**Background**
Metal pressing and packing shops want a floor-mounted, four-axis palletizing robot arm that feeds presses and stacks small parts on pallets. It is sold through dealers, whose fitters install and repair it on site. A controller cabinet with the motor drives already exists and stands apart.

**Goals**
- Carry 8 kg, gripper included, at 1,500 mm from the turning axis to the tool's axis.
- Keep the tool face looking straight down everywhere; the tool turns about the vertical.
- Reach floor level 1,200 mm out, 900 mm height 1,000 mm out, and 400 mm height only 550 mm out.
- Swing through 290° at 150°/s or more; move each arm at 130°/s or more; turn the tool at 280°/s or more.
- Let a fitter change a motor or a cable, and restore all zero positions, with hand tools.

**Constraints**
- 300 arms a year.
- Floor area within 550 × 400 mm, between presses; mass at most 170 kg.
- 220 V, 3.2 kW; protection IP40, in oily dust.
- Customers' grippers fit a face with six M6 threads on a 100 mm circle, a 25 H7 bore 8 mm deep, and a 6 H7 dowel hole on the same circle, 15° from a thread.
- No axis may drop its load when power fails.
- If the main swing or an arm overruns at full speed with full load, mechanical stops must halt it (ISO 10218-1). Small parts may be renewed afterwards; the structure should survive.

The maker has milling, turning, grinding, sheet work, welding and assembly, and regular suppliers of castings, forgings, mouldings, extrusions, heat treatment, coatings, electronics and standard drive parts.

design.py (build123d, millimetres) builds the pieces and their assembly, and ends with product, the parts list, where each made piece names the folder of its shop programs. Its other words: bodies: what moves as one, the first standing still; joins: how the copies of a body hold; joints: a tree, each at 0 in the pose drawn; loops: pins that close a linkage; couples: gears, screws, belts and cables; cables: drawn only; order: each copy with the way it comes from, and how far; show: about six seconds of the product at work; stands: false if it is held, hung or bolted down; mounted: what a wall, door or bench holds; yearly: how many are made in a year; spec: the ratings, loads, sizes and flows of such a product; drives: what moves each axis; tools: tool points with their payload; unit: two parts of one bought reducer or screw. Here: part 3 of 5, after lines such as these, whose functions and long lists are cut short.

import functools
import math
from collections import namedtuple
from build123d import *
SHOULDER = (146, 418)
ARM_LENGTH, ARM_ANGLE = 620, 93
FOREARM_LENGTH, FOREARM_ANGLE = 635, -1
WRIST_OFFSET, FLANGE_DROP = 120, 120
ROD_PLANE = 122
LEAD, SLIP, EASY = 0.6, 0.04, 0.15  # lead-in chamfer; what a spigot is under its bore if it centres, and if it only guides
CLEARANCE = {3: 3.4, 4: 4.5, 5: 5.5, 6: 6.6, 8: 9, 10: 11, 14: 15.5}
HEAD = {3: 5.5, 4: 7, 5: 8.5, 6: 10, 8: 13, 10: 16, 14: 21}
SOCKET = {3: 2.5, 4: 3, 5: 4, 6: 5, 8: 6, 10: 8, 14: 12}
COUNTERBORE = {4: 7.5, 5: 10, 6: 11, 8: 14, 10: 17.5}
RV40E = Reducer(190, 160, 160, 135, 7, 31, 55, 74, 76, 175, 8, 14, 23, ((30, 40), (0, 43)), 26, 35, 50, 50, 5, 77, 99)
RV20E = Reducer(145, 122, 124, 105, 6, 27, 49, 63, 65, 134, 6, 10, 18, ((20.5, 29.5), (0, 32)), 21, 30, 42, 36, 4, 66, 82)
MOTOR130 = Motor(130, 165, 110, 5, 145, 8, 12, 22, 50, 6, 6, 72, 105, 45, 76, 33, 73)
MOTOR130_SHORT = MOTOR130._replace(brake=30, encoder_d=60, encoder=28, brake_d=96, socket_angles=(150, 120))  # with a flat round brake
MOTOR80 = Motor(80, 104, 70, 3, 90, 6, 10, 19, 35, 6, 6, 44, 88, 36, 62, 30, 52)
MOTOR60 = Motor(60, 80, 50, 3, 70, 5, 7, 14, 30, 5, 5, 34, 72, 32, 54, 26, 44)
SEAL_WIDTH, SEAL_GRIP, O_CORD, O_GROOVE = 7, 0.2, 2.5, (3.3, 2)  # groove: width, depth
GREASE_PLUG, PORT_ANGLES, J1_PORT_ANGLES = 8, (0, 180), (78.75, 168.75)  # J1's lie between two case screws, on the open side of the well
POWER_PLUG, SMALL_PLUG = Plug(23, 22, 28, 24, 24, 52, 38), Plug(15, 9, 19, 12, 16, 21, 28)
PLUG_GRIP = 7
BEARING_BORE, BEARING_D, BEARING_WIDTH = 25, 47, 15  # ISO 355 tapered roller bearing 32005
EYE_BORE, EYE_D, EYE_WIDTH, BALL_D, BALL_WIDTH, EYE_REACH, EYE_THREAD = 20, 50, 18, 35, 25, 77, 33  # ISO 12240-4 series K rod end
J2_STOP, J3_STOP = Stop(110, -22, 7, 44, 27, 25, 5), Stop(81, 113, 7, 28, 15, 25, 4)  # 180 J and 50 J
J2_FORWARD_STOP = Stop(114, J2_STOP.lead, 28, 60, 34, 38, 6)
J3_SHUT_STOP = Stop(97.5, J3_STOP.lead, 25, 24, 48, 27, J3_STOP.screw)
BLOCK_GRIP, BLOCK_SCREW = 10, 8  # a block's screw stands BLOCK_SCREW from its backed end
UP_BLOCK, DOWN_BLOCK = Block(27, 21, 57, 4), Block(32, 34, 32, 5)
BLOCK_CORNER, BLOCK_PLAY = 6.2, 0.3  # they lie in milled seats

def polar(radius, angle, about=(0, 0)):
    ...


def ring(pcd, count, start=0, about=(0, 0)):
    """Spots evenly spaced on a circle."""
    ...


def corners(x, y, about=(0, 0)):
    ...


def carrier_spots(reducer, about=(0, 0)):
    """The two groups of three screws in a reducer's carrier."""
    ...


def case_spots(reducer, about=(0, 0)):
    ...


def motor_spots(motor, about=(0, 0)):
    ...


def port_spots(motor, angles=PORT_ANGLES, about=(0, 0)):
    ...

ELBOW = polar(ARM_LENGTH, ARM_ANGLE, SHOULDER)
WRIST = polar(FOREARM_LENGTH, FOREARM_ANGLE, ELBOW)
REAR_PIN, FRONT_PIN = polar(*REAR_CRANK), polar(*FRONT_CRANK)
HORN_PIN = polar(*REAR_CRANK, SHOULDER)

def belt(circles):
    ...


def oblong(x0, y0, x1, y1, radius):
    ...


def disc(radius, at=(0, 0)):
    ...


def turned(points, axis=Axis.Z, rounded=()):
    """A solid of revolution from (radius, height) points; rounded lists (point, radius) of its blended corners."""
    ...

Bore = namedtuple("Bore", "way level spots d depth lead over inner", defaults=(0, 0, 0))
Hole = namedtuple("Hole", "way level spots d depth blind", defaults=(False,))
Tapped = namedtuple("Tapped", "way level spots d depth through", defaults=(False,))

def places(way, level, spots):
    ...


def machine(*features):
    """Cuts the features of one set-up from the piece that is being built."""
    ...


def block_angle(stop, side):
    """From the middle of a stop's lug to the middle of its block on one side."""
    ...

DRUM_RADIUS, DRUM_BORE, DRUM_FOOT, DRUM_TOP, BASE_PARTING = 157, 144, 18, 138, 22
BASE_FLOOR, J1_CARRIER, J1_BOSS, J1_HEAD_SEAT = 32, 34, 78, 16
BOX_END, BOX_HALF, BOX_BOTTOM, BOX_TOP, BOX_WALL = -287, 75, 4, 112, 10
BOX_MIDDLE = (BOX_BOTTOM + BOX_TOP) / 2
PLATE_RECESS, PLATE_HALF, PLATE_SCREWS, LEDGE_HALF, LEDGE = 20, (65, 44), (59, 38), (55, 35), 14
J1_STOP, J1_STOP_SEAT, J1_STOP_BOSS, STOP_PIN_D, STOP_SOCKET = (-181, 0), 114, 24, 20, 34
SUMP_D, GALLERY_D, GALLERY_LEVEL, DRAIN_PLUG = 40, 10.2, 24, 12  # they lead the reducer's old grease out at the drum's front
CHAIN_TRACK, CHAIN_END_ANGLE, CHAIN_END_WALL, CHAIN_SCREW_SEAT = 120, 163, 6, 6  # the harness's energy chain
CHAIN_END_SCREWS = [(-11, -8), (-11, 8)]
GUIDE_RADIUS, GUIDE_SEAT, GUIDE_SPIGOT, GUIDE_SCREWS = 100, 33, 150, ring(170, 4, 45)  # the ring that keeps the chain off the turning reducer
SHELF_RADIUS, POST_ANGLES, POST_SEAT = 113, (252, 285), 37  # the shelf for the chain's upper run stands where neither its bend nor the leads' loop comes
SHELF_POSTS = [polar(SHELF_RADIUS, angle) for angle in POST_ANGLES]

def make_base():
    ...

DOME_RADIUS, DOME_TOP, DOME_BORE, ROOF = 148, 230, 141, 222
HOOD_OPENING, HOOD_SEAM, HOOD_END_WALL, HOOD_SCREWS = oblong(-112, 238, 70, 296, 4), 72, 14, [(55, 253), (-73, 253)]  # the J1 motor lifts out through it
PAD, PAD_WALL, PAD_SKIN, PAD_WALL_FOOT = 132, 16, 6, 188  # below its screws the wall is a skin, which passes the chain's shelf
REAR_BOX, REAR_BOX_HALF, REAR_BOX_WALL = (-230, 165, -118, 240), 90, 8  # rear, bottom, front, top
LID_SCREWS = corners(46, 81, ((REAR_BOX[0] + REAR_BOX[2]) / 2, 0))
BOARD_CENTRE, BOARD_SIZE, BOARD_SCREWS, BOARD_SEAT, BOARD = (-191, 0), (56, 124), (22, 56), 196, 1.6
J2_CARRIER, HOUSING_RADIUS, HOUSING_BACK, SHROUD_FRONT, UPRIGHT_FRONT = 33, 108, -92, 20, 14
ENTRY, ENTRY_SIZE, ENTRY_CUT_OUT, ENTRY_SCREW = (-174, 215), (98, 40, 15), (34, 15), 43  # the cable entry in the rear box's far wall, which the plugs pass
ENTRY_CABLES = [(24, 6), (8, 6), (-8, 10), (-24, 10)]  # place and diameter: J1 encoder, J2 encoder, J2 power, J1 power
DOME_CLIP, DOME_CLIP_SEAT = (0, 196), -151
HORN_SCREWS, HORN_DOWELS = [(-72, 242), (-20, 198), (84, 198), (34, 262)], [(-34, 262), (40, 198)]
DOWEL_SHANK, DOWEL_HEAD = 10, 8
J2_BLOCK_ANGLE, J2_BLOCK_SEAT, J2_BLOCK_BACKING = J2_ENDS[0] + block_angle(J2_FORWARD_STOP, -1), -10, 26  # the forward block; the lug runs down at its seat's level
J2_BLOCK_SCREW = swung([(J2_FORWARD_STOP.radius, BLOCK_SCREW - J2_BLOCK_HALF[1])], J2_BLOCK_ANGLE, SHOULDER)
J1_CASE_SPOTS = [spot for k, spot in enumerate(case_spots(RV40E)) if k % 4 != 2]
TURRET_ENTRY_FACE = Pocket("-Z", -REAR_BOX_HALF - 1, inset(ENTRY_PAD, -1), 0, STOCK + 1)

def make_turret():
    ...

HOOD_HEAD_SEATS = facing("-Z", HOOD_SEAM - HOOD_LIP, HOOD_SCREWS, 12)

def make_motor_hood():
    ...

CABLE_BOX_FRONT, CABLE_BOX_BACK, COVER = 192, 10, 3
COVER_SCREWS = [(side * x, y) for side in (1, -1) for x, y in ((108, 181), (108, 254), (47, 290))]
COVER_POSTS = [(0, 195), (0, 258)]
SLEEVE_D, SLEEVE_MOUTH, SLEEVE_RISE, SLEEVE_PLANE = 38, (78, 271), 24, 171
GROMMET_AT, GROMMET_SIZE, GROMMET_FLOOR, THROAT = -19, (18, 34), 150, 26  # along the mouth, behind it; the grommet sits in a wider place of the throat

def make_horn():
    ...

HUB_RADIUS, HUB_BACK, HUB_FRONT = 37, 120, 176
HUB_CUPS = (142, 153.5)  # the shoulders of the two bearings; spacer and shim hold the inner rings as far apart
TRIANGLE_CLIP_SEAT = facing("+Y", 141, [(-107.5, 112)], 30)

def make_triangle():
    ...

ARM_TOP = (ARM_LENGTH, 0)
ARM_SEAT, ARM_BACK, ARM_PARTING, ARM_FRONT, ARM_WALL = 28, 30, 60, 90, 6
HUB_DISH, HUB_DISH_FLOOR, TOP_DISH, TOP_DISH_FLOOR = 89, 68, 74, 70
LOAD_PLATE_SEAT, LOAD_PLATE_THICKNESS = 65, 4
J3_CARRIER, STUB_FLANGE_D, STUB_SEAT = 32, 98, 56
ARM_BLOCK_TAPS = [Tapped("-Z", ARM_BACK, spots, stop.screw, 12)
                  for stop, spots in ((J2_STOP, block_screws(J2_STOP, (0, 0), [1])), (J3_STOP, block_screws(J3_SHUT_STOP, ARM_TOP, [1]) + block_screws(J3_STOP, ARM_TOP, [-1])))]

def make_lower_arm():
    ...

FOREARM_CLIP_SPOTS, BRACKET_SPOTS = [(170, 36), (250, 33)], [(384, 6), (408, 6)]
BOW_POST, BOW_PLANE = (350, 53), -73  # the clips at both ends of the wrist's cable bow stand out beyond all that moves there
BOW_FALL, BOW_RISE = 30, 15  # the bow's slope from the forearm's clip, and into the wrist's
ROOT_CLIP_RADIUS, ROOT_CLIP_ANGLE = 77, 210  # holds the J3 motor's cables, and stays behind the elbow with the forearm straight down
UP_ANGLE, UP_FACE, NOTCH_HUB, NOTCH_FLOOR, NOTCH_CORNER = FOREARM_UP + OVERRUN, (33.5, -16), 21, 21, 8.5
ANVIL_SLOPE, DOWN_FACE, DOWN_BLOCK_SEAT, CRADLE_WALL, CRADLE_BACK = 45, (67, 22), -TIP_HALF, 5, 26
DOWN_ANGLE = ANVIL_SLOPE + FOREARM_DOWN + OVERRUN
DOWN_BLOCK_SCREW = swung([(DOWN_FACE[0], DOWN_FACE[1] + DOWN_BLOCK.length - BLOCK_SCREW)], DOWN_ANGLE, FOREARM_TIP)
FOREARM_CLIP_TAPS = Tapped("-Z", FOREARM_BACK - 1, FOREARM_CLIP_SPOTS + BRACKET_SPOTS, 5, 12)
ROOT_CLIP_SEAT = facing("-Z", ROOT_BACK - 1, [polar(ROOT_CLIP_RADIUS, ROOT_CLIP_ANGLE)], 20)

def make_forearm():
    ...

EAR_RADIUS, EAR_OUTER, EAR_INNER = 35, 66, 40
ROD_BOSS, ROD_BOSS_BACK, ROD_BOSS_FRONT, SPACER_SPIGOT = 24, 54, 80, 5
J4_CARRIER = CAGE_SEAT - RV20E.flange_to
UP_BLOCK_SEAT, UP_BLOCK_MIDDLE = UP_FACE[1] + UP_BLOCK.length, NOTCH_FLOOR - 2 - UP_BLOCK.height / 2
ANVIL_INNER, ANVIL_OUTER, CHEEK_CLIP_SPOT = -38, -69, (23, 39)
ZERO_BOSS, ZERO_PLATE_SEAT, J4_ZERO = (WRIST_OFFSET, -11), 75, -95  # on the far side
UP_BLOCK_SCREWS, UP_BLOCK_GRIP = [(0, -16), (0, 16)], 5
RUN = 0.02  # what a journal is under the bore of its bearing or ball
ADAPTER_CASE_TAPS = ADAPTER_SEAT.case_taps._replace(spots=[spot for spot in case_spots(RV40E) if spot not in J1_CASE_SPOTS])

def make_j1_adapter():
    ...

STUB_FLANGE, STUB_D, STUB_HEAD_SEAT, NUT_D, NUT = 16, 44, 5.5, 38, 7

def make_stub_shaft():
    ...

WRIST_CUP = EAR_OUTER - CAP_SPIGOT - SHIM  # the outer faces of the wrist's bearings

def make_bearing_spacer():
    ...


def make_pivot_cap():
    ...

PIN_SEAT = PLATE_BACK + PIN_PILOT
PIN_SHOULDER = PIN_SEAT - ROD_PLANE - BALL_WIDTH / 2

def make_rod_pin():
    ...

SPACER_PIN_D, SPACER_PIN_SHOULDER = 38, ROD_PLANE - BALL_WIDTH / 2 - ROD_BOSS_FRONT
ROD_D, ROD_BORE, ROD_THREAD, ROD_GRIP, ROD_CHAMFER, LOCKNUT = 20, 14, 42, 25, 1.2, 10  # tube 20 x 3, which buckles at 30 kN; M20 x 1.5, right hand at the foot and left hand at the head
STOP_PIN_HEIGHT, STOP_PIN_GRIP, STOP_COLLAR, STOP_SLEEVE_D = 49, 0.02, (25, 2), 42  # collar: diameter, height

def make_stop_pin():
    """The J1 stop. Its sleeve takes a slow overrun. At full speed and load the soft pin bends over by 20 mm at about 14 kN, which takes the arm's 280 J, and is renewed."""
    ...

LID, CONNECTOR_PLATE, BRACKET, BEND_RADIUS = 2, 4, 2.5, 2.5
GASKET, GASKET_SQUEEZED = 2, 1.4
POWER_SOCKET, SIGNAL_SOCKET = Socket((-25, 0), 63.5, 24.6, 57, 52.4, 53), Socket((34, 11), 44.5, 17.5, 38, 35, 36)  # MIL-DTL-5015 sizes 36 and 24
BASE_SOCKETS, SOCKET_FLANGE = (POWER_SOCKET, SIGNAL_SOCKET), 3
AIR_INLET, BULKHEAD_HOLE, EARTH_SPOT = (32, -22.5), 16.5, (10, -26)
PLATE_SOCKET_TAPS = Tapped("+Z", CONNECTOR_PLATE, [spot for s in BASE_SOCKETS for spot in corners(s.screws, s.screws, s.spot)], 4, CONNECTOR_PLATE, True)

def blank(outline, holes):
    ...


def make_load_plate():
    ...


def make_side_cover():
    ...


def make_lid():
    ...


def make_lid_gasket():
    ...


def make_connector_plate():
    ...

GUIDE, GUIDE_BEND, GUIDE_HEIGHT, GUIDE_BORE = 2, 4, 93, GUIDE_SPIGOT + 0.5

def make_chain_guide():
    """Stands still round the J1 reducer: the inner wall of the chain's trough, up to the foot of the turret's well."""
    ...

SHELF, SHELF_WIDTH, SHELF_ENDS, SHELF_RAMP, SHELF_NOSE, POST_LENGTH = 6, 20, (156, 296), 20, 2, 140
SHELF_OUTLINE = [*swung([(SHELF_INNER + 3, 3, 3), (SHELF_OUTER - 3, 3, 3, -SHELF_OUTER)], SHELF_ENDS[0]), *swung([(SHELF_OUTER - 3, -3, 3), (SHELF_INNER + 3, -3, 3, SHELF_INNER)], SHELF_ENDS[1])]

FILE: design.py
SHELF_HOLES, COUNTERSINK_D = Hole("+Z", SHELF, SHELF_POSTS, CLEARANCE[6], SHELF), 13.5


def make_chain_shelf():
    """Carries the chain's upper run where the turret draws it out past the fixed end. A ramp at each end leads the links on to it."""
    with BuildPart() as shelf:
        extrude(belt(SHELF_OUTLINE), amount=SHELF, dir=(0, 0, 1))
        for angle, inward in zip(SHELF_ENDS, (1, -1)):
            with Locations(Rot(0, 0, angle) * Pos(SHELF_RADIUS, 0, SHELF_NOSE) * Rot(inward * SHELF_RAMP, 0, 0)):
                Box(2 * SHELF_WIDTH, 2 * SHELF_WIDTH, SHELF, align=(Align.CENTER, Align.CENTER, Align.MIN), mode=Mode.SUBTRACT)
        with Locations(*places("+Z", SHELF, SHELF_POSTS)):
            CounterSinkHole(SHELF_HOLES.d / 2, COUNTERSINK_D / 2, SHELF, 90)
    return shelf.part


def bent_strip(middle_line, width):
    """A strip of bracket sheet, bent along a line through the middle of its thickness."""
    with BuildPart() as strip:
        with BuildLine(Plane.XZ) as path:
            FilletPolyline(*middle_line, radius=BEND_RADIUS + BRACKET / 2)
        with BuildSketch(Plane(path.line @ 0, x_dir=(0, 1, 0), z_dir=path.line % 0)):
            Rectangle(width, BRACKET)
        sweep()
    return strip.part


BRACKET_WIDTH, BRACKET_HEEL, BRACKET_LEG, BRACKET_HEIGHT, BULKHEAD_RISE, BULKHEAD_PITCH = 50, -9, 48, 35, 22, 25  # from the first screw
BRACKET_HOLES = [(x - BRACKET_SPOTS[0][0], 0) for x, _ in BRACKET_SPOTS]
BULKHEAD_SPOTS = [(side * BULKHEAD_PITCH / 2, BULKHEAD_RISE) for side in (-1, 1)]


def make_service_bracket():
    with BuildPart() as bracket:
        add(bent_strip([(BRACKET_HEEL, BRACKET / 2), (BRACKET_LEG - BRACKET / 2, BRACKET / 2), (BRACKET_LEG - BRACKET / 2, BRACKET_HEIGHT)], BRACKET_WIDTH))
        machine(Hole("+Z", BRACKET, BRACKET_HOLES, CLEARANCE[5], BRACKET), Hole("+X", BRACKET_LEG, BULKHEAD_SPOTS, BULKHEAD_HOLE, BRACKET))
    return bracket.part


BOARD_HOLE, BOARD_OUTLINE = CLEARANCE[3], oblong(-BOARD_SIZE[0] / 2, -BOARD_SIZE[1] / 2, BOARD_SIZE[0] / 2, BOARD_SIZE[1] / 2, 3)
BOARD_OUTLETS = (36, 21, -36, -21)  # along the front edge, each side of the trunk's plug: J1, J2, J3, J4
BOARD_PEGS = [([(23.4, 5.35), (23.4, -5.35)], 3), ([(-22, -23.25), (-10, 23.25)], 2.6)]  # of the trunk's plug and of the cell holder


def make_encoder_board():
    with BuildPart() as board:
        extrude(blank(BOARD_OUTLINE, [(corners(*BOARD_SCREWS), BOARD_HOLE), *BOARD_PEGS]), amount=BOARD, dir=(0, 0, 1))
    return board.part


# ================================================================ bought pieces, to their catalogue sizes
ON_FACE = (Align.CENTER, Align.CENTER, Align.MIN)
UNDER_FACE = (Align.CENTER, Align.CENTER, Align.MAX)


def hexagon(across_flats, bottom, top):
    with BuildPart() as prism:
        with BuildSketch(Plane.XY.offset(bottom)):
            RegularPolygon(across_flats / 2, 6, major_radius=False)
        extrude(amount=top - bottom)
    return prism.part


@functools.cache
def make_cap_screw(d, length):
    """ISO 4762."""
    r, tip = HEAD[d] / 2, min(0.6, 0.12 * d)
    with BuildPart() as screw:
        add(turned([(0, -length), (d / 2 - tip, -length), (d / 2, tip - length), (d / 2, 0), (r, 0), (r, 0.9 * d), (r - 0.1 * d, d), (0, d)]))
        add(hexagon(SOCKET[d], 0.45 * d, d), mode=Mode.SUBTRACT)
    return screw.part


@functools.cache
def make_button_screw(d, length):
    """ISO 7380."""
    r, height, tip = 0.95 * d, 0.55 * d, 0.12 * d
    with BuildPart() as screw:
        add(turned([(0, -length), (d / 2 - tip, -length), (d / 2, tip - length), (d / 2, 0), (r, 0), (r, 0.15 * height), (0.9 * r, 0.45 * height), (0.7 * r, 0.78 * height), (0.42 * r, height), (0, height)]))
        add(hexagon(SOCKET[d - 1], 0.35 * height, height), mode=Mode.SUBTRACT)
    return screw.part


@functools.cache
def make_countersunk_screw(d, length):
    """ISO 10642."""
    r, tip = 1.12 * d, 0.1 * d
    with BuildPart() as screw:
        add(turned([(0, -length), (d / 2 - tip, -length), (d / 2, tip - length), (d / 2, d / 2 - r), (r, 0), (0, 0)]))
        add(hexagon(SOCKET[d - 1], -0.4 * d, 0), mode=Mode.SUBTRACT)
    return screw.part


@functools.cache
def make_dowel(d, length):
    """ISO 2338."""
    with BuildPart() as dowel:
        Cylinder(d / 2, length, align=ON_FACE)
        chamfer(dowel.edges().filter_by(GeomType.CIRCLE), 0.1 * d)
    return dowel.part


DIAMOND_HEAD, DIAMOND_LAND, DIAMOND_PLAY, DIAMOND_GRIP = 3.5, 1, 0.04, 0.02  # so relieved, the head takes up 0.08 in the distance between two holes


def make_diamond_pin(d, length):
    """Its head, at z = 0, bears on two narrow lands across X, so that it only clocks the plate on it."""
    waist, lands = ring(0.6 * d, 2), corners(DIAMOND_LAND / 2, d / 2)
    with BuildPart() as pin:
        with BuildSketch():
            Circle((d - DIAMOND_PLAY) / 2)
            Polygon(waist[0], *lands[:2], waist[1], *lands[2:], align=None, mode=Mode.INTERSECT)
        extrude(amount=DIAMOND_HEAD, dir=(0, 0, 1))
        with Locations((0, 0, DIAMOND_HEAD)):
            Cylinder(d, length - DIAMOND_HEAD, align=ON_FACE)
        add(make_dowel(d + DIAMOND_GRIP, length), mode=Mode.INTERSECT)  # the shank, which is pressed in, and both lead-ins
    return pin.part


@functools.cache
def make_set_screw(d, length):
    """ISO 4026."""
    with BuildPart() as screw:
        add(turned([(0, -length), (d / 2 - 0.6, -length), (d / 2, 0.6 - length), (d / 2, 0), (0, 0)]))
        add(hexagon(d / 2, -3.9, 0), mode=Mode.SUBTRACT)
    return screw.part


@functools.cache
def make_nut(d, across_flats, height):
    corner = across_flats / math.sqrt(3)
    slope = (corner - across_flats / 2) * 0.8
    with BuildPart() as nut:
        add(turned([(d / 2, 0), (across_flats / 2, 0), (corner + 0.1, slope), (corner + 0.1, height - slope), (across_flats / 2, height), (d / 2, height)]))
        add(hexagon(across_flats + 0.02, 0, height), mode=Mode.INTERSECT)
    return nut.part


@functools.cache
def make_ring(bore, outside, width):
    """A washer or shim."""
    return turned([(bore / 2, 0), (outside / 2, 0), (outside / 2, width), (bore / 2, width)])


@functools.cache
def make_o_ring(bore):
    with BuildPart() as seal:
        Torus((bore + O_CORD) / 2, O_CORD / 2)
    return seal.part


@functools.cache
def make_lip_seal(bore, outside):
    """DIN 3760, open toward z = 0."""
    a, b = bore / 2, (outside + SEAL_GRIP) / 2
    return turned([(b, 0), (b, SEAL_WIDTH), (a + 0.8, SEAL_WIDTH), (a + 0.8, 3.5), (a, 2.2), (a, 1.4), (a + 1, 0.6), (a + 2.4, 0.6), (a + 2.4, SEAL_WIDTH - 1.6), (b - 1.6, SEAL_WIDTH - 1.6), (b - 1.6, 0)])


DOWEL_SUNK, DOWEL_LENGTH, DOWEL_GRIP = 10, 20, 0.03


def make_locating_pin(diamond):
    """The shank is pressed in, and the horn's sole lies over its step. The diamond head is relieved along X, so that it only clocks the horn."""
    shank, head = (DOWEL_SHANK + DOWEL_GRIP) / 2, (DOWEL_HEAD - 0.01) / 2
    with BuildPart() as pin:
        add(turned([(0, 0), (shank - 0.8, 0), (shank, 0.8), (shank, DOWEL_SUNK), (head, DOWEL_SUNK), (head, DOWEL_LENGTH - 0.8), (head - 0.8, DOWEL_LENGTH), (0, DOWEL_LENGTH)]))
        if diamond:
            with Locations((5, 0, DOWEL_SUNK), (-5, 0, DOWEL_SUNK)):
                Box(4, DOWEL_HEAD, DOWEL_LENGTH - DOWEL_SUNK, align=ON_FACE, mode=Mode.SUBTRACT)
    return pin.part


def make_bearing_cone():
    """Inner ring with rollers and cage; the cup's back face and the cone's small face are at z = 0."""
    a = BEARING_BORE / 2
    return turned([(a + 0.6, 0), (16.5, 0), (19.2, 1.5), (21.7, 11), (21.7, 13), (17.5, 13), (17.5, BEARING_WIDTH), (a + 0.6, BEARING_WIDTH), (a, BEARING_WIDTH - 0.6), (a, 0.6)])


def make_bearing_cup():
    b = BEARING_D / 2
    return turned([(19.25, 0), (b - 0.6, 0), (b, 0.6), (b, 11.5), (21.88, 11.5), (19.25, 1.5)])


def make_shaft_nut():
    """DIN 981 KM5."""
    with BuildPart() as nut:
        add(turned([(BEARING_BORE / 2, 0), (16, 0), (NUT_D / 2, 1.7), (NUT_D / 2, NUT), (BEARING_BORE / 2, NUT)]))
        with PolarLocations(NUT_D / 2, 4):
            Box(4, 5, NUT, align=ON_FACE, mode=Mode.SUBTRACT)
    return nut.part


def make_rod_end():
    """The eye lies round Z, the shank along X."""
    with BuildPart() as end:
        Cylinder(EYE_D / 2, EYE_WIDTH)
        fillet(end.edges().filter_by(GeomType.CIRCLE), 3.5)
        shank = turned([(0, 16), (8, 16), (13.7, 31), (13.7, EYE_REACH - 12), (17, EYE_REACH - 10), (17, EYE_REACH - 1), (16, EYE_REACH), (ROD_D / 2, EYE_REACH),
                        (ROD_D / 2, EYE_REACH - EYE_THREAD), (0, EYE_REACH - EYE_THREAD)])
        add(shank, rotation=(0, 90, 0))
        with Locations((EYE_REACH, 0, 17), (EYE_REACH, 0, -17)):
            Box(26, 30, 4, mode=Mode.SUBTRACT)
        Sphere(BALL_D / 2 + 0.02, mode=Mode.SUBTRACT)
    return end.part


def make_rod_ball():
    with BuildPart() as ball:
        Sphere(BALL_D / 2)
        Box(EYE_D, EYE_D, BALL_WIDTH, mode=Mode.INTERSECT)
        Cylinder(EYE_BORE / 2, BALL_WIDTH, mode=Mode.SUBTRACT)
        chamfer(ball.edges().filter_by(lambda e: e.geom_type == GeomType.CIRCLE and abs(e.radius - EYE_BORE / 2) < 0.01), 0.5)
    return ball.part


def case_ring_level(reducer):
    return (reducer.flange_to + reducer.case_to) / 2


@functools.cache
def make_reducer_case(reducer):
    """Pin ring, flange and the outer races of the main bearings."""
    r, (width, depth), groove = reducer, O_GROOVE, case_ring_level(reducer)
    bore, spigot, pins = r.carrier_d / 2 + 0.05, (r.spigot_d - SLIP) / 2, r.carrier_d / 2 - 5
    with BuildPart() as case:
        add(turned([(bore, r.case_from), (r.body_d / 2 - 1, r.case_from), (r.body_d / 2, r.case_from + 1), (r.body_d / 2, r.flange_from), ((r.flange_d - 0.1) / 2, r.flange_from),
                    ((r.flange_d - 0.1) / 2, r.flange_to), (spigot, r.flange_to), (spigot, groove - width / 2), (r.spigot_d / 2 - depth, groove - width / 2), (r.spigot_d / 2 - depth, groove + width / 2),
                    (spigot, groove + width / 2), (spigot, r.case_to - 1), (spigot - 1, r.case_to), (bore, r.case_to), (bore, r.flange_to), (pins, r.flange_to), (pins, r.flange_from), (bore, r.flange_from)]))
        machine(Hole("+Z", r.flange_to, case_spots(r), CLEARANCE[r.case_screw], r.flange_to - r.flange_from))
    return case.part


def gear_hub_start(reducer, motor):
    return reducer.motor_face - motor.shaft - 6


@functools.cache
def make_reducer_carrier(reducer, motor):
    r, (width, depth) = reducer, O_GROOVE
    rim, discs, step, groove = (r.carrier_d - SLIP) / 2, r.carrier_d / 2 - 5.05, gear_hub_start(r, motor) - 1, (r.face_ring + O_CORD) / 2
    with BuildPart() as carrier:
        add(turned([(r.stem_d / 2 + 0.3, 0), (groove - width / 2, 0), (groove - width / 2, depth), (groove + width / 2, depth), (groove + width / 2, 0), (rim - 0.5, 0), (rim, 0.5),
                    (rim, r.flange_from - 0.05), (discs, r.flange_from - 0.05), (discs, r.flange_to + 0.05), (rim, r.flange_to + 0.05), (rim, r.length),
                    (r.hub_d / 2 + 1.5, r.length), (r.hub_d / 2 + 1.5, step), (r.stem_d / 2 + 0.3, step)]))
        machine(Tapped("-Z", 0, carrier_spots(r), r.carrier_screw, r.carrier_depth, True))
    return carrier.part


GEAR_TIP, GEAR_WEB, BONDED_SEAL = 6, 8, 1  # where the pinion ends; what its screw clamps; the seal under the screw's head


@functools.cache
def make_input_gear(reducer, motor):
    shaft_end, start, end = reducer.motor_face - motor.shaft, gear_hub_start(reducer, motor), reducer.motor_face - motor.spigot - 0.5
    access, hole, stem, hub = COUNTERBORE[motor.end_screw] / 2, CLEARANCE[motor.end_screw] / 2, reducer.stem_d / 2, reducer.hub_d / 2
    with BuildPart() as gear:
        add(turned([(access, GEAR_TIP), (stem - 1, GEAR_TIP), (stem, GEAR_TIP + 1), (stem, start), (hub - 1, start), (hub, start + 2.5), (hub, end), (motor.shaft_d / 2, end),
                    (motor.shaft_d / 2, shaft_end), (hole, shaft_end), (hole, shaft_end - GEAR_WEB), (access, shaft_end - GEAR_WEB)]))
        with Locations((motor.shaft_d / 2, 0, shaft_end)):
            Box(motor.key - 0.4, motor.key, end - shaft_end, align=ON_FACE, mode=Mode.SUBTRACT)
    return gear.part


def motor_section(motor, relieved):
    with BuildSketch() as section:
        Rectangle(motor.frame, motor.frame)
        Circle(motor.corner_d / 2, mode=Mode.INTERSECT)
        if relieved:
            with PolarLocations(motor.pcd / 2 + 6, 4, 45):
                SlotOverall(HEAD[motor.screw] + 15, HEAD[motor.screw] + 3, mode=Mode.SUBTRACT)
    return section.sketch


def power_plug(motor):
    return POWER_PLUG if motor.frame == MOTOR130.frame else SMALL_PLUG


def motor_sockets(motor):
    """Where the power and the encoder socket stand, each along its own Z."""
    m = motor
    on_brake = (0, m.brake_d / 2) if m.brake_d else (0.5 * m.frame - 33 if m.frame > 60 else 0, m.frame / 2)
    feet = Pos(*on_brake, m.stator + m.brake / 2), Pos(0, m.encoder_d / 2 + 1, m.stator + m.brake + m.encoder / 2)
    return [Rot(0, 0, angle - 90) * foot * Rot(-90, 0, 0) for foot, angle in zip(feet, m.socket_angles)]


def socket(place, plug, root):
    return turned([(0, -root), (plug.thread / 2 + 1.5, -root), (plug.thread / 2 + 1.5, 1), (plug.thread / 2, 1), (plug.thread / 2, plug.socket), (0, plug.socket)]).moved(place)


END_SHIELD, AIR_GAP = 16, 0.5


@functools.cache
def make_stator(motor):
    """Flange, wound stator and end shields."""
    m, journal_r = motor, motor.shaft_d / 2 + 1.55
    with BuildPart() as stator:
        extrude(motor_section(m, False), amount=m.flange)
        extrude(motor_section(m, True), amount=m.stator)
        Cylinder((m.spigot_d - SLIP) / 2, m.spigot, align=UNDER_FACE)
        with Locations(*[(side * m.frame / 2, k * m.frame / 12, m.flange + 8) for side in (1, -1) for k in range(-2, 3)]):
            Box(m.frame / 25, m.frame / 30, m.stator - m.flange - 16, align=ON_FACE, mode=Mode.SUBTRACT)
        add(turned([(0, -m.spigot), (journal_r, -m.spigot), (journal_r, END_SHIELD), (m.rotor_d / 2 + AIR_GAP, END_SHIELD), (m.rotor_d / 2 + AIR_GAP, m.stator - END_SHIELD),
                    (journal_r, m.stator - END_SHIELD), (journal_r, m.stator), (0, m.stator)]), mode=Mode.SUBTRACT)
        machine(Hole("+Z", m.flange, motor_spots(m), CLEARANCE[m.screw], m.flange))
    return stator.part


@functools.cache
def make_rotor(motor):
    """Keyed shaft, magnet drum, brake disc and code disc."""
    m, shaft, journal_r = motor, (motor.shaft_d - RUN) / 2, motor.shaft_d / 2 + 1.5
    code = m.stator + m.brake + 8
    brake_disc = [(journal_r, m.stator + 8), (0.32 * m.frame, m.stator + 8), (0.32 * m.frame, m.stator + 12), (journal_r, m.stator + 12)]
    with BuildPart() as rotor:
        add(turned([(0, -m.shaft), (shaft - 0.5, -m.shaft), (shaft, 0.5 - m.shaft), (shaft, -m.spigot), (journal_r, -m.spigot), (journal_r, END_SHIELD + 0.1), (m.rotor_d / 2, END_SHIELD + 0.1),
                    (m.rotor_d / 2, m.stator - END_SHIELD - 0.1), (journal_r, m.stator - END_SHIELD - 0.1), *brake_disc, (journal_r, code), (17, code), (17, code + 2), (0, code + 2)]))
        with Locations((shaft, 0, 3 - m.shaft)):
            Box(m.key - 1, m.key - RUN, m.shaft - m.spigot - 7, align=ON_FACE)
        machine(Tapped("-Z", -m.shaft, [(0, 0)], m.end_screw, 16, True))
    return rotor.part


@functools.cache
def make_brake(motor):
    """Spring-applied brake in its housing, with the power socket."""
    m, journal_r, room = motor, motor.shaft_d / 2 + 2, 0.32 * motor.frame + 1
    with BuildPart() as brake:
        extrude(Pos(0, 0, m.stator) * (disc(m.brake_d / 2) if m.brake_d else motor_section(m, True)), amount=m.brake)
        add(turned([(0, m.stator), (journal_r, m.stator), (journal_r, m.stator + 7.8), (room, m.stator + 7.8), (room, m.stator + 12.2), (journal_r, m.stator + 12.2),
                    (journal_r, m.stator + m.brake), (0, m.stator + m.brake)]), mode=Mode.SUBTRACT)
        add(socket(motor_sockets(m)[0], power_plug(m), 2.5))
    return brake.part


@functools.cache
def make_encoder(motor):
    m, start = motor, motor.stator + motor.brake
    with BuildPart() as encoder:
        add(turned([(19, start), (m.encoder_d / 2, start), (m.encoder_d / 2, start + m.encoder), (0, start + m.encoder), (0, start + 13), (19, start + 13)], rounded=[((m.encoder_d / 2, start + m.encoder), 3)]))
        add(socket(motor_sockets(m)[1], SMALL_PLUG, 4))
    return encoder.part


@functools.cache
def make_plug(plug):
    """An elbow plug with its coupling nut; z = 0 is the socket's foot, and the cable leaves along X."""
    p, start = plug, plug.socket - PLUG_GRIP
    with BuildPart() as elbow:
        add(turned([(p.thread / 2, start), (p.nut_d / 2, start), (p.nut_d / 2, start + p.nut - 1), (p.body_d / 2 - 0.5, start + p.nut), (p.body_d / 2 - 0.5, p.rise + p.body_d / 2 + 0.5),
                    (0, p.rise + p.body_d / 2 + 0.5), (0, p.socket), (p.thread / 2, p.socket)], rounded=[((p.body_d / 2, p.rise + p.body_d / 2), 0.3 * p.body_d)]))
        with Locations((0, 0, p.rise)):
            add(turned([(0, 0), (0.4 * p.body_d, 0), (0.4 * p.body_d, p.outlet - 12), (p.body_d / 2, p.outlet - 12), (p.body_d / 2, p.outlet - 4), (0.36 * p.body_d, p.outlet), (0, p.outlet)]), rotation=(0, 90, 0))
    return elbow.part


ENTRY_HEAD_SEAT, NIP = 12, 0.6  # a rubber insert's holes are NIP under their cables


def make_cable_entry():
    """A frame in two halves with a slit grommet for each cable, so that cables go in with their plugs on."""
    length, width, height = ENTRY_SIZE
    with BuildPart() as frame:
        extrude(blank(oblong(-length / 2, -width / 2, length / 2, width / 2, 6), [([(x, 0)], d) for x, d in ENTRY_CABLES]), amount=height, dir=(0, 0, 1))
        machine(Bore("+Z", height, ring(2 * ENTRY_SCREW, 2), COUNTERBORE[5], height - ENTRY_HEAD_SEAT), Hole("+Z", ENTRY_HEAD_SEAT, ring(2 * ENTRY_SCREW, 2), CLEARANCE[5], ENTRY_HEAD_SEAT))
    return frame.part


GREASE_PIPE, GREASE_THREAD = 104, 8


def make_grease_pipe():
    """Brings the J1 reducer's filling port up out of the motor's well, to a DIN 71412 nipple."""
    with BuildPart() as pipe:
        add(turned([(0, -GREASE_THREAD), (GREASE_PLUG / 2, -GREASE_THREAD), (GREASE_PLUG / 2, 1), (2.4, 1), (2.4, GREASE_PIPE + 4), (3.25, GREASE_PIPE + 6), (2.2, GREASE_PIPE + 9), (0, GREASE_PIPE + 9)]))
        add(hexagon(9, 0, GREASE_PIPE))
        machine(Hole("-Z", -GREASE_THREAD, [(0, 0)], 3, GREASE_PIPE + GREASE_THREAD))
    return pipe.part


CHAIN_ROOM, CHAIN_WALL, CHAIN_END_LENGTH = (30, 28), 3, 30  # inside a link: across and high
CHAIN_MIDDLE = CHAIN_END_WALL + CHAIN_ROOM[1] / 2
CHAIN_BEND = (ROOF - BASE_FLOOR) / 2 - CHAIN_MIDDLE  # 75: seven and a half times the thickest cable
# each cable's diameter and its place in the chain: away from the J1 axis, and toward the inside of the bend
CHAIN_CABLES = {"J1 power": (10, 10, 0), "J2 power": (10, 0, 0), "trunk": (10, *polar(10, -60)), "J3 power": (8, -10, 0), "air": (8, *polar(10, -120)),
                "J4 power": (7, *polar(10, 60)), "tool": (6, *polar(10, 120))}


def make_chain_end():
    """The energy chain's end link; the cables run along Y."""
    half = CHAIN_ROOM[0] / 2
    with BuildPart() as link:
        with BuildSketch(Plane.XZ):
            add(belt(oblong(-half - CHAIN_WALL, 0, half + CHAIN_WALL, CHAIN_END_WALL + CHAIN_ROOM[1] + CHAIN_WALL, 3)))
            add(belt(oblong(-half, CHAIN_END_WALL, half, CHAIN_END_WALL + CHAIN_ROOM[1], 1)), mode=Mode.SUBTRACT)
        extrude(amount=CHAIN_END_LENGTH / 2, both=True)
        machine(Tapped("-Z", 0, CHAIN_END_SCREWS, 5, CHAIN_END_WALL, True))
    return link.part


def make_chain_insert():
    """A slit rubber block that is pressed into an end link, where it grips each cable."""
    half, high = [(size + NIP) / 2 for size in CHAIN_ROOM]
    with BuildPart() as insert:
        section = blank(oblong(-half, -high, half, high, 1), [([(x, y)], d - NIP) for d, x, y in CHAIN_CABLES.values()])
        extrude(Pos(0, 0, CHAIN_MIDDLE) * (Plane.XZ * section), amount=CHAIN_END_LENGTH / 3, both=True)
    return insert.part


POST_STUD, POST_THREAD = 10, 14


def make_shelf_post():
    """A hexagon spacer with an M6 stud at its foot."""
    with BuildPart() as post:
        add(hexagon(10, 0, POST_LENGTH))
        Cylinder(3, POST_STUD, align=UNDER_FACE)
        machine(Tapped("+Z", POST_LENGTH, [(0, 0)], 6, POST_THREAD))
    return post.part


HARNESS_D, GROMMET_SQUEEZE = 22, 2  # the six cables of the arm, side by side


def make_grommet():
    """A slit rubber block round the harness and the end of its sleeve, which the side cover squeezes; the cables run along X."""
    (length, width), top = GROMMET_SIZE, CABLE_BOX_FRONT + GROMMET_SQUEEZE
    with BuildPart() as grommet:
        extrude(belt(oblong(-length / 2, -width / 2, length / 2, width / 2, 3)), amount=top - GROMMET_FLOOR, dir=(0, 0, 1))
        machine(Hole("+X", length / 2, [(0, SLEEVE_PLANE - GROMMET_FLOOR)], HARNESS_D, length))
    return grommet.part


CLIP_BAND, CLIP_WIDTH = 1.2, 12
SLEEVE_CLIP, ARM_CLIP, PAIR_CLIP = (20, 18, 5), (16, 15.5, 5), (13, 14, 5)  # bore, reach from the screw, screw; none is wider than its cables, packed


@functools.cache
def make_clip(bore, reach, screw):
    """DIN 3016 lined P-clip: the screw at the origin, the ring out along X."""
    with BuildPart() as clip:
        with Locations((-CLIP_WIDTH / 2, 0, 0)):
            Box(reach + CLIP_WIDTH / 2, CLIP_WIDTH, 2 * CLIP_BAND, align=(Align.MIN, Align.CENTER, Align.MIN))
        with Locations((reach, 0, bore / 2 + CLIP_BAND + 0.1)):
            Cylinder(bore / 2 + CLIP_BAND, CLIP_WIDTH, rotation=(90, 0, 0))
            Cylinder(bore / 2, CLIP_WIDTH, rotation=(90, 0, 0), mode=Mode.SUBTRACT)
        Cylinder(CLEARANCE[screw] / 2, 2 * CLIP_BAND, align=ON_FACE, mode=Mode.SUBTRACT)
    return clip.part


def make_stop_sleeve():
    """A polyurethane spring, stretched over the stop pin."""
    return make_ring(STOP_PIN_D - 1, STOP_SLEEVE_D, STOP_PIN_HEIGHT - STOP_COLLAR[1])


@functools.cache
def make_stop_block(stop, corner=1):
    """A polyurethane bumper with a steel bush for its screw, which is at the origin; the casting backs its end at -Y."""
    with BuildPart() as block:
        extrude(belt(oblong(-stop.width / 2, -BLOCK_SCREW, stop.width / 2, stop.length - BLOCK_SCREW, corner)), amount=stop.height, dir=(0, 0, 1))
        machine(Bore("+Z", stop.height, [(0, 0)], COUNTERBORE[stop.screw], stop.height - BLOCK_GRIP), Hole("+Z", BLOCK_GRIP, [(0, 0)], CLEARANCE[stop.screw], BLOCK_GRIP))
    return block.part


def make_up_block():
    """A polyurethane bumper that is struck along Z, with two steel bushes in its foot."""
    length, width, height, screw = UP_BLOCK
    with BuildPart() as block:
        extrude(belt(oblong(-width / 2, -height / 2, width / 2, height / 2, BLOCK_CORNER)), amount=length, dir=(0, 0, 1))
        fillet(block.faces().sort_by(Axis.Z)[-1].edges(), 5)
        machine(Bore("+Z", length, UP_BLOCK_SCREWS, COUNTERBORE[screw], length - UP_BLOCK_GRIP), Hole("+Z", UP_BLOCK_GRIP, UP_BLOCK_SCREWS, CLEARANCE[screw], UP_BLOCK_GRIP))
    return block.part


SOCKET_BACK, BULKHEAD_BACK, BULKHEAD_NUT = 22, 18, 4


def make_base_socket(size):
    """MIL-DTL-5015 flanged socket with its key; the flange's back is at z = 0."""
    barrel, outside = size.barrel_d / 2, size.shell_d / 2
    with BuildPart() as shell:
        with BuildSketch():
            RectangleRounded(size.flange, size.flange, 4)
        extrude(amount=SOCKET_FLANGE)
        add(turned([(0, -SOCKET_BACK), (barrel, -SOCKET_BACK), (barrel, 1), (outside, 1), (outside, 15), (outside - 2.5, 15), (outside - 2.5, 5), (0, 5)]))
        with Locations((0, outside - 3, 5)):
            Box(3, 3, 9, align=ON_FACE)
        machine(Hole("+Z", SOCKET_FLANGE, corners(size.screws, size.screws), CLEARANCE[4], SOCKET_FLANGE))
    return shell.part


@functools.cache
def make_bulkhead(bore, passage):
    """A panel fitting with an M16 x 1.5 barrel: the push-in air union, or the tool's M12 socket."""
    with BuildPart() as fitting:
        add(hexagon(19, 0, 6))
        add(turned([(0, -BULKHEAD_BACK), (8, -BULKHEAD_BACK), (8, 1), (7.5, 1), (7.5, 13), (0, 13)]))
        with Locations((0, 0, 13)):
            Cylinder(bore / 2, passage, align=UNDER_FACE, mode=Mode.SUBTRACT)
    return fitting.part


LUG_THICKNESS, LUG_LENGTH, TOOTHED_WASHER = 0.8, 16, 0.5


def make_earth_lug():
    with BuildPart() as lug:
        extrude(blank([(0, 0, 4), (LUG_LENGTH - 2.5, 0, 2.5)], [([(0, 0)], 4.3)]), amount=LUG_THICKNESS, dir=(0, 0, 1))
        with Locations((LUG_LENGTH - 4, 0, 2.6)):
            Cylinder(2.4, 8, rotation=(0, 90, 0))
    return lug.part


def make_toothed_washer():
    """DIN 6797 A for M4, pressed flat."""
    with BuildPart() as washer:
        add(make_ring(4.3, 8, TOOTHED_WASHER))
        with PolarLocations(4, 8):
            Box(1.8, 1.3, TOOTHED_WASHER, align=ON_FACE, mode=Mode.SUBTRACT)
    return washer.part


# ================================================================ where things stand
SIDE = Plane.XZ.location
FLIP = Rot(0, 180, 0)
ON_ARM = SIDE * Pos(*SHOULDER) * Rot(0, 0, ARM_ANGLE)
ON_TRIANGLE = SIDE * Pos(*ELBOW)
ON_FOREARM = ON_TRIANGLE * Rot(0, 0, FOREARM_ANGLE)
ON_WRIST = SIDE * Pos(*WRIST)
ON_REAR_ROD = SIDE * Pos(*HORN_PIN, ROD_PLANE) * Rot(0, 0, ARM_ANGLE)
ON_UPPER_ROD = ON_TRIANGLE * Pos(*FRONT_PIN, ROD_PLANE) * Rot(0, 0, FOREARM_ANGLE)
ON_PLATE = Plane((BOX_END + PLATE_RECESS, 0, BOX_MIDDLE), (0, -1, 0), (-1, 0, 0)).location
ON_BOARD = Pos(*BOARD_CENTRE, BOARD_SEAT)
ON_BRACKET = ON_FOREARM * Pos(*BRACKET_SPOTS[0], FOREARM_CLIP_TAPS.level) * Rot(180, 0, 0)
ON_STUB = ON_ARM * Pos(*ARM_TOP, STUB_SEAT)
ON_ENTRY = SIDE * places("-Z", TURRET_ENTRY_FACE.level, [ENTRY])[0]
ON_GROMMET = SIDE * Pos(*polar(GROMMET_AT, SLEEVE_RISE, SLEEVE_MOUTH), GROMMET_FLOOR) * Rot(0, 0, SLEEVE_RISE)
ON_ZERO_PLATE = ON_WRIST * Pos(0, 0, -ZERO_PLATE_SEAT - COVER)

# each reducer's case and carrier, from the carrier's face toward the motor
J1_CASE = J1_OUTPUT = Pos(0, 0, J1_CARRIER)
J2_CASE, J2_OUTPUT = SIDE * Pos(*SHOULDER, J2_CARRIER) * FLIP, ON_ARM * Pos(0, 0, J2_CARRIER) * FLIP
J3_CASE, J3_OUTPUT = ON_FOREARM * Pos(0, 0, J3_CARRIER) * FLIP, ON_ARM * Pos(*ARM_TOP, J3_CARRIER) * FLIP
J4_CASE = J4_OUTPUT = ON_WRIST * Pos(WRIST_OFFSET, J4_CARRIER, 0) * Rot(-90, 0, 0)
J1_MOTOR, J2_MOTOR = [case * Pos(0, 0, RV40E.motor_face) for case in (J1_CASE, J2_CASE)]
J3_MOTOR, J4_MOTOR = [case * Pos(0, 0, RV20E.motor_face) for case in (J3_CASE, J4_CASE)]
# each motor's power plug and encoder plug, turned toward its cable
J1_PLUGS = [J1_MOTOR * place * Rot(0, 0, turn) for place, turn in zip(motor_sockets(MOTOR130_SHORT), (0, 25))]
J2_PLUGS = [J2_MOTOR * place * Rot(0, 0, -90) for place in motor_sockets(MOTOR130)]
J3_PLUGS = [J3_MOTOR * place for place in motor_sockets(MOTOR80)]
J4_PLUGS = [J4_MOTOR * place * Rot(0, 0, turn) for place, turn in zip(motor_sockets(MOTOR60), (90, -90))]

ROD_PINS = [SIDE * Pos(*HORN_PIN, PIN_SEAT) * FLIP, *[ON_TRIANGLE * Pos(*spot, PIN_SEAT) * FLIP for spot in (REAR_PIN, FRONT_PIN)]]
SPACER_PIN = ON_WRIST * Pos(*FRONT_PIN, ROD_BOSS_FRONT)
ROD_FEET = [ON_REAR_ROD, ON_UPPER_ROD]
ROD_HEADS = [foot * Pos(length, 0, 0) * Rot(0, 0, 180) for foot, length in zip(ROD_FEET, (ARM_LENGTH, FOREARM_LENGTH))]
ROD_WASHER = 4
WRIST_SIDES = [ON_WRIST, ON_WRIST * FLIP]
BEARINGS = [ON_TRIANGLE * Pos(0, 0, HUB_CUPS[0]) * FLIP, ON_TRIANGLE * Pos(0, 0, HUB_CUPS[1]), *[side * Pos(0, 0, WRIST_CUP) * FLIP for side in WRIST_SIDES]]
CAPS = [ON_TRIANGLE * Pos(0, 0, HUB_FRONT), *[side * Pos(0, 0, EAR_OUTER) for side in WRIST_SIDES]]
J2_BLOCKS, J3_BLOCKS = [[ON_ARM * Pos(*screw, ARM_BACK) * Rot(0, 0, stop.lead + block_angle(stop, side) + 90 + 90 * side) * Rot(180, 0, 0) for screw, stop, side in zip(taps.spots, stops, (1, -1))]
                        for stops, taps in zip(([J2_STOP], [J3_SHUT_STOP, J3_STOP]), ARM_BLOCK_TAPS)]
ON_J2_FORWARD_BLOCK = SIDE * Pos(*J2_BLOCK_SCREW[0], J2_BLOCK_SEAT) * Rot(0, 0, J2_BLOCK_ANGLE)
ON_UP_BLOCK = ON_WRIST * Pos(UP_FACE[0], UP_BLOCK_SEAT, UP_BLOCK_MIDDLE) * Rot(90, 0, 0)
ON_DOWN_BLOCK = ON_FOREARM * Pos(*DOWN_BLOCK_SCREW[0], DOWN_BLOCK_SEAT) * Rot(0, 0, DOWN_ANGLE) * Rot(180, 0, 0)
ON_GUIDE, ON_SHELF = Pos(0, 0, GUIDE_SEAT), Pos(0, 0, POST_SEAT + POST_LENGTH)
CHAIN_ENDS = [Rot(0, 0, CHAIN_END_ANGLE) * place for place in (Pos(CHAIN_TRACK, 0, BASE_FLOOR), Pos(CHAIN_TRACK, 0, ROOF) * Rot(180, 0, 0))]
ARM_CLIPS = [ON_FOREARM * Pos(*spot, FOREARM_CLIP_TAPS.level) * Rot(0, 0, 85) * Rot(180, 0, 0) for spot in FOREARM_CLIP_SPOTS]

ON_BOW_CLIP = ON_FOREARM * Pos(*BOW_POST, BOW_PLANE) * Rot(0, 0, -90 - BOW_FALL) * Rot(180, 0, 0)
ON_CHEEK_CLIP = ON_WRIST * Pos(*CHEEK_CLIP_SPOT, BOW_PLANE) * Rot(0, 0, 90 + BOW_RISE) * Rot(180, 0, 0)
DOWELS = [SIDE * Plane((*spot, PAD - DOWEL_SUNK - 0.2), Vector(HORN_DOWELS[1]) - Vector(HORN_DOWELS[0]), (0, 0, 1)).location for spot in HORN_DOWELS]
ON_SLEEVE_CLIP = ON_TRIANGLE * places("+Y", TRIANGLE_CLIP_SEAT.level, TRIANGLE_CLIP_SEAT.spots)[0]
ON_DOME_CLIP = SIDE * Pos(*DOME_CLIP, DOME_CLIP_SEAT) * Rot(0, 0, 90) * Rot(180, 0, 0)
ON_ROOT_CLIP = ON_FOREARM * Pos(*ROOT_CLIP_SEAT.spots[0], ROOT_CLIP_SEAT.level) * Rot(0, 0, ROOT_CLIP_ANGLE + 180) * Rot(180, 0, 0)
BULKHEADS = [ON_PLATE * Pos(*AIR_INLET, CONNECTOR_PLATE), *[ON_BRACKET * place for place in places("+X", BRACKET_LEG, BULKHEAD_SPOTS)]]
EARTH = ON_PLATE * Pos(*EARTH_SPOT) * Rot(180, 0, 0)
ON_LUG = EARTH * Pos(0, 0, TOOTHED_WASHER) * Rot(0, 0, -90)


def spot(frame, local=(0, 0, 0)):
    return [round(v, 3) for v in (frame * Pos(*local)).position]


def direction(frame, local):
    return [round(v, 6) for v in (frame * Pos(*local)).position - frame.position]


def at(frame, way, level, spots, piece):
    return [frame * place * piece for place in places(way, level, spots)]


def case_screws(case, reducer, spots, length):
    return at(case, "-Z", reducer.flange_from, spots, make_cap_screw(reducer.case_screw, length))


def motor_screws(frame, motor, length):
    return at(frame, "+Z", motor.flange, motor_spots(motor), make_cap_screw(motor.screw, length))


def grease_plugs(frame, motor, angles=PORT_ANGLES):
    return at(frame, "+Z", -0.5, port_spots(motor, angles), make_set_screw(GREASE_PLUG, 10))


def gear_seal(frame, motor):
    """Keeps the grease from running along the screw and the keyway, past the lip seal."""
    return frame * Pos(0, 0, -motor.shaft - GEAR_WEB) * FLIP * make_ring(motor.end_screw + 0.7, motor.end_screw + 4, BONDED_SEAL)


def gear_screw(frame, motor):
    return frame * Pos(0, 0, -motor.shaft - GEAR_WEB - BONDED_SEAL) * FLIP * make_cap_screw(motor.end_screw, 20)


def lip_seal(frame, reducer, motor):
    return frame * Pos(0, 0, -motor.spigot - 1 - SEAL_WIDTH) * make_lip_seal(reducer.hub_d, reducer.seal_d)


def case_ring(case, reducer):
    return case * Pos(0, 0, case_ring_level(reducer)) * make_o_ring(reducer.spigot_d - 2 * O_GROOVE[1])


def carrier_ring(output, reducer):
    return output * Pos(0, 0, O_GROOVE[1] - O_CORD / 2) * make_o_ring(reducer.face_ring)


if __name__ == "__main__":
    load_plate, rod_pin, pivot_cap, bearing_spacer = make_load_plate(), make_rod_pin(), make_pivot_cap(), make_bearing_spacer()
    rod_end, rod_ball, cone, cup = make_rod_end(), make_rod_ball(), make_bearing_cone(), make_bearing_cup()
    chain_end, chain_insert, shelf_post = make_chain_end(), make_chain_insert(), make_shelf_post()
    cover_screw, rod_nut = make_button_screw(4, 10), make_nut(ROD_D, 30, LOCKNUT)
    rod_washers = [*[pin * Pos(0, 0, PIN_SHOULDER + BALL_WIDTH) for pin in ROD_PINS], SPACER_PIN * Pos(0, 0, SPACER_PIN_SHOULDER + BALL_WIDTH)]
    assembly = Compound(children=[
        Pos(0, 0, 0) * make_base(),  # Base-1
        ON_PLATE * make_connector_plate(),  # Connector plate-1
        *at(ON_PLATE, "+Z", CONNECTOR_PLATE, corners(*PLATE_SCREWS), cover_screw),  # Plate screw
        ON_PLATE * Pos(*POWER_SOCKET.spot, CONNECTOR_PLATE) * make_base_socket(POWER_SOCKET),  # Power socket-1
        ON_PLATE * Pos(*SIGNAL_SOCKET.spot, CONNECTOR_PLATE) * make_base_socket(SIGNAL_SOCKET),  # Signal socket-1
        *at(ON_PLATE, "+Z", CONNECTOR_PLATE + SOCKET_FLANGE, PLATE_SOCKET_TAPS.spots, make_button_screw(4, 8)),  # Socket screw
        *[place * make_bulkhead(8, 13 + BULKHEAD_BACK) for place in BULKHEADS[:2]],  # Air union
        BULKHEADS[2] * make_bulkhead(11, 9),  # Tool socket-1
        *[place * Pos(0, 0, -sheet - BULKHEAD_NUT) * make_nut(16, 19, BULKHEAD_NUT) for place, sheet in zip(BULKHEADS, (CONNECTOR_PLATE, BRACKET, BRACKET))],  # Bulkhead nut
        EARTH * make_toothed_washer(),  # Earth washer-1
        ON_LUG * make_earth_lug(),  # Earth lug-1
        ON_LUG * Pos(0, 0, LUG_THICKNESS) * make_button_screw(4, 6),  # Earth screw-1
        *[place * chain_end for place in CHAIN_ENDS],  # Chain end
        *[place * chain_insert for place in CHAIN_ENDS],  # Chain insert
        *[screw for place in CHAIN_ENDS for screw in at(place, "-Z", -CHAIN_SCREW_SEAT, CHAIN_END_SCREWS, make_cap_screw(5, 12))],  # Chain screw
        ON_GUIDE * make_chain_guide(),  # Chain guide-1
        *at(ON_GUIDE, "+Z", GUIDE, GUIDE_SCREWS, make_button_screw(5, 10)),  # Guide screw
        *at(Pos(), "+Z", POST_SEAT, SHELF_POSTS, shelf_post),  # Shelf post
        ON_SHELF * make_chain_shelf(),  # Chain shelf-1
        *at(ON_SHELF, "+Z", SHELF, SHELF_POSTS, make_countersunk_screw(6, 16)),  # Shelf screw
        Pos(*J1_STOP, J1_STOP_SEAT) * make_stop_pin(),  # Stop pin-1
        Pos(*J1_STOP, J1_STOP_SEAT + STOP_COLLAR[1]) * make_stop_sleeve(),  # Stop buffer-1

        J1_OUTPUT * make_reducer_carrier(RV40E, MOTOR130),  # J1 reducer carrier-1
        J1_CASE * make_reducer_case(RV40E),  # J1 reducer case-1
        J1_CASE * make_input_gear(RV40E, MOTOR130),  # J1 input gear-1
        J1_CASE * Pos(0, 0, RV40E.flange_to) * make_j1_adapter(),  # J1 adapter-1
        J1_MOTOR * make_stator(MOTOR130_SHORT),  # J1 motor stator-1
        J1_MOTOR * make_rotor(MOTOR130_SHORT),  # J1 motor rotor-1
        J1_MOTOR * make_brake(MOTOR130_SHORT),  # J1 brake-1
        J1_MOTOR * make_encoder(MOTOR130_SHORT),  # J1 encoder-1
        gear_seal(J1_MOTOR, MOTOR130),  # J1 gear seal-1
        gear_screw(J1_MOTOR, MOTOR130),  # J1 gear screw-1
        lip_seal(J1_MOTOR, RV40E, MOTOR130),  # J1 lip seal-1
        case_ring(J1_CASE, RV40E),  # J1 case O-ring-1
        carrier_ring(J1_OUTPUT, RV40E),  # J1 carrier O-ring-1
        *at(Pos(), "-Z", J1_HEAD_SEAT, carrier_spots(RV40E), make_cap_screw(14, 35)),  # J1 carrier screw
        *case_screws(J1_CASE, RV40E, J1_CASE_SPOTS, 80),  # J1 case screw
        *case_screws(J1_CASE, RV40E, ADAPTER_CASE_TAPS.spots, 40),  # J1 adapter screw
        *motor_screws(J1_MOTOR, MOTOR130, 25),  # J1 motor screw
        *grease_plugs(J1_MOTOR, MOTOR130, J1_PORT_ANGLES[:1]),  # J1 grease plug
        J1_MOTOR * Pos(*polar(MOTOR130.port_radius, J1_PORT_ANGLES[1])) * Rot(0, 0, 30) * make_grease_pipe(),  # Grease pipe-1
        Pos(DRUM_RADIUS, 0, GALLERY_LEVEL) * Rot(0, 90, 0) * make_set_screw(DRAIN_PLUG, 12),  # Drain plug-1

        SIDE * make_turret(),  # Turret-1
        SIDE * make_motor_hood(),  # Motor hood-1
        *at(SIDE, "-Z", HOOD_HEAD_SEATS.level, HOOD_SCREWS, make_cap_screw(6, 20)),  # Hood screw
        Pos(0, 0, REAR_BOX[3]) * make_lid_gasket(),  # Lid gasket-1
        Pos(0, 0, REAR_BOX[3] + GASKET_SQUEEZED) * make_lid(),  # Lid-1
        *at(Pos(), "+Z", REAR_BOX[3] + GASKET_SQUEEZED + LID, LID_SCREWS, cover_screw),  # Lid screw
        ON_BOARD * make_encoder_board(),  # Encoder board-1
        *at(ON_BOARD, "+Z", BOARD, corners(*BOARD_SCREWS), make_cap_screw(3, 8)),  # Board screw
        ON_ENTRY * make_cable_entry(),  # Cable entry-1
        *at(ON_ENTRY, "+Z", ENTRY_HEAD_SEAT, ring(2 * ENTRY_SCREW, 2), make_cap_screw(5, 20)),  # Entry screw
        ON_DOME_CLIP * make_clip(*ARM_CLIP),  # Shoulder clip-1
        ON_DOME_CLIP * Pos(0, 0, 2 * CLIP_BAND) * make_cap_screw(5, 12),  # Shoulder clip screw-1
        SIDE * make_horn(),  # Horn-1
        DOWELS[0] * make_locating_pin(False),  # Horn dowel-1
        DOWELS[1] * make_locating_pin(True),  # Horn diamond pin-1
        *at(SIDE, "+Z", PAD + CABLE_BOX_BACK, HORN_SCREWS, make_cap_screw(10, 25)),  # Horn screw
        SIDE * Pos(0, 0, CABLE_BOX_FRONT) * make_side_cover(),  # Side cover-1
        *at(SIDE, "+Z", CABLE_BOX_FRONT + COVER, COVER_SCREWS, cover_screw),  # Cover screw
        *at(SIDE, "+Z", CABLE_BOX_FRONT + COVER, COVER_POSTS, make_button_screw(5, 12)),  # Post screw
        ON_GROMMET * make_grommet(),  # Harness grommet-1

        J2_OUTPUT * make_reducer_carrier(RV40E, MOTOR130),  # J2 reducer carrier-1
        J2_CASE * make_reducer_case(RV40E),  # J2 reducer case-1
        J2_CASE * make_input_gear(RV40E, MOTOR130),  # J2 input gear-1
        J2_MOTOR * make_stator(MOTOR130),  # J2 motor stator-1
        J2_MOTOR * make_rotor(MOTOR130),  # J2 motor rotor-1
        J2_MOTOR * make_brake(MOTOR130),  # J2 brake-1
        J2_MOTOR * make_encoder(MOTOR130),  # J2 encoder-1
        gear_seal(J2_MOTOR, MOTOR130),  # J2 gear seal-1
        gear_screw(J2_MOTOR, MOTOR130),  # J2 gear screw-1
        lip_seal(J2_MOTOR, RV40E, MOTOR130),  # J2 lip seal-1
        case_ring(J2_CASE, RV40E),  # J2 case O-ring-1
        carrier_ring(J2_OUTPUT, RV40E),  # J2 carrier O-ring-1
        *at(ON_ARM, "+Z", LOAD_PLATE_SEAT + LOAD_PLATE_THICKNESS, carrier_spots(RV40E), make_cap_screw(14, 55)),  # J2 carrier screw
        *case_screws(J2_CASE, RV40E, case_spots(RV40E), 40),  # J2 case screw
        *motor_screws(J2_MOTOR, MOTOR130, 25),  # J2 motor screw
        *grease_plugs(J2_MOTOR, MOTOR130),  # J2 grease plug
        ON_ARM * make_lower_arm(),  # Lower arm-1
        *[ON_ARM * Pos(0, 0, LOAD_PLATE_SEAT) * Rot(0, 0, turn) * load_plate for turn in (0, 180)],  # Load plate
        ON_ARM * Pos(0, 0, HUB_DISH_FLOOR - 2) * make_set_screw(DRAIN_PLUG, 12),  # Drain plug-2
        J2_BLOCKS[0] * make_stop_block(J2_STOP),  # J2 buffer-1
        J2_BLOCKS[0] * Pos(0, 0, BLOCK_GRIP) * make_cap_screw(J2_STOP.screw, 20),  # J2 buffer screw-1
        ON_J2_FORWARD_BLOCK * make_stop_block(J2_FORWARD_STOP),  # J2 forward buffer-1
        ON_J2_FORWARD_BLOCK * Pos(0, 0, BLOCK_GRIP) * make_cap_screw(J2_FORWARD_STOP.screw, 20),  # J2 forward buffer screw-1
        J3_BLOCKS[0] * make_stop_block(J3_SHUT_STOP),  # J3 shut buffer-1
        J3_BLOCKS[1] * make_stop_block(J3_STOP),  # J3 buffer-1
        *[place * Pos(0, 0, BLOCK_GRIP) * make_cap_screw(J3_STOP.screw, 20) for place in J3_BLOCKS],  # J3 buffer screw

        J3_OUTPUT * make_reducer_carrier(RV20E, MOTOR80),  # J3 reducer carrier-1
        J3_CASE * make_reducer_case(RV20E),  # J3 reducer case-1
        J3_CASE * make_input_gear(RV20E, MOTOR80),  # J3 input gear-1
        J3_MOTOR * make_stator(MOTOR80),  # J3 motor stator-1
        J3_MOTOR * make_rotor(MOTOR80),  # J3 motor rotor-1
        J3_MOTOR * make_brake(MOTOR80),  # J3 brake-1
        J3_MOTOR * make_encoder(MOTOR80),  # J3 encoder-1
        gear_seal(J3_MOTOR, MOTOR80),  # J3 gear seal-1
        gear_screw(J3_MOTOR, MOTOR80),  # J3 gear screw-1
        lip_seal(J3_MOTOR, RV20E, MOTOR80),  # J3 lip seal-1
        case_ring(J3_CASE, RV20E),  # J3 case O-ring-1
        carrier_ring(J3_OUTPUT, RV20E),  # J3 carrier O-ring-1
        *at(ON_STUB, "+Z", STUB_HEAD_SEAT, carrier_spots(RV20E), make_cap_screw(10, 45)),  # J3 carrier screw
        *case_screws(J3_CASE, RV20E, case_spots(RV20E), 35),  # J3 case screw
        *motor_screws(J3_MOTOR, MOTOR80, 20),  # J3 motor screw
        *grease_plugs(J3_MOTOR, MOTOR80),  # J3 grease plug
        ON_FOREARM * make_forearm(),  # Forearm-1
        *[place * make_clip(*ARM_CLIP) for place in ARM_CLIPS],  # Forearm clip
        *[place * make_clip(*PAIR_CLIP) for place in (ON_BOW_CLIP, ON_CHEEK_CLIP)],  # Wrist clip
        ON_ROOT_CLIP * make_clip(*PAIR_CLIP),  # Elbow clip-1
        *[place * Pos(0, 0, 2 * CLIP_BAND) * make_cap_screw(5, 12) for place in (*ARM_CLIPS, ON_BOW_CLIP, ON_ROOT_CLIP)],  # Forearm clip screw
        ON_CHEEK_CLIP * Pos(0, 0, 2 * CLIP_BAND) * make_cap_screw(5, 12),  # Wrist clip screw-1
        ON_BRACKET * make_service_bracket(),  # Service bracket-1
        *at(ON_BRACKET, "+Z", BRACKET, BRACKET_HOLES, make_cap_screw(5, 12)),  # Bracket screw

        ON_STUB * make_stub_shaft(),  # Stub shaft-1
        ON_TRIANGLE * make_triangle(),  # Triangle-1
        ON_SLEEVE_CLIP * make_clip(*SLEEVE_CLIP),  # Sleeve clip-1
        ON_SLEEVE_CLIP * Pos(0, 0, 2 * CLIP_BAND) * make_cap_screw(5, 12),  # Sleeve clip screw-1
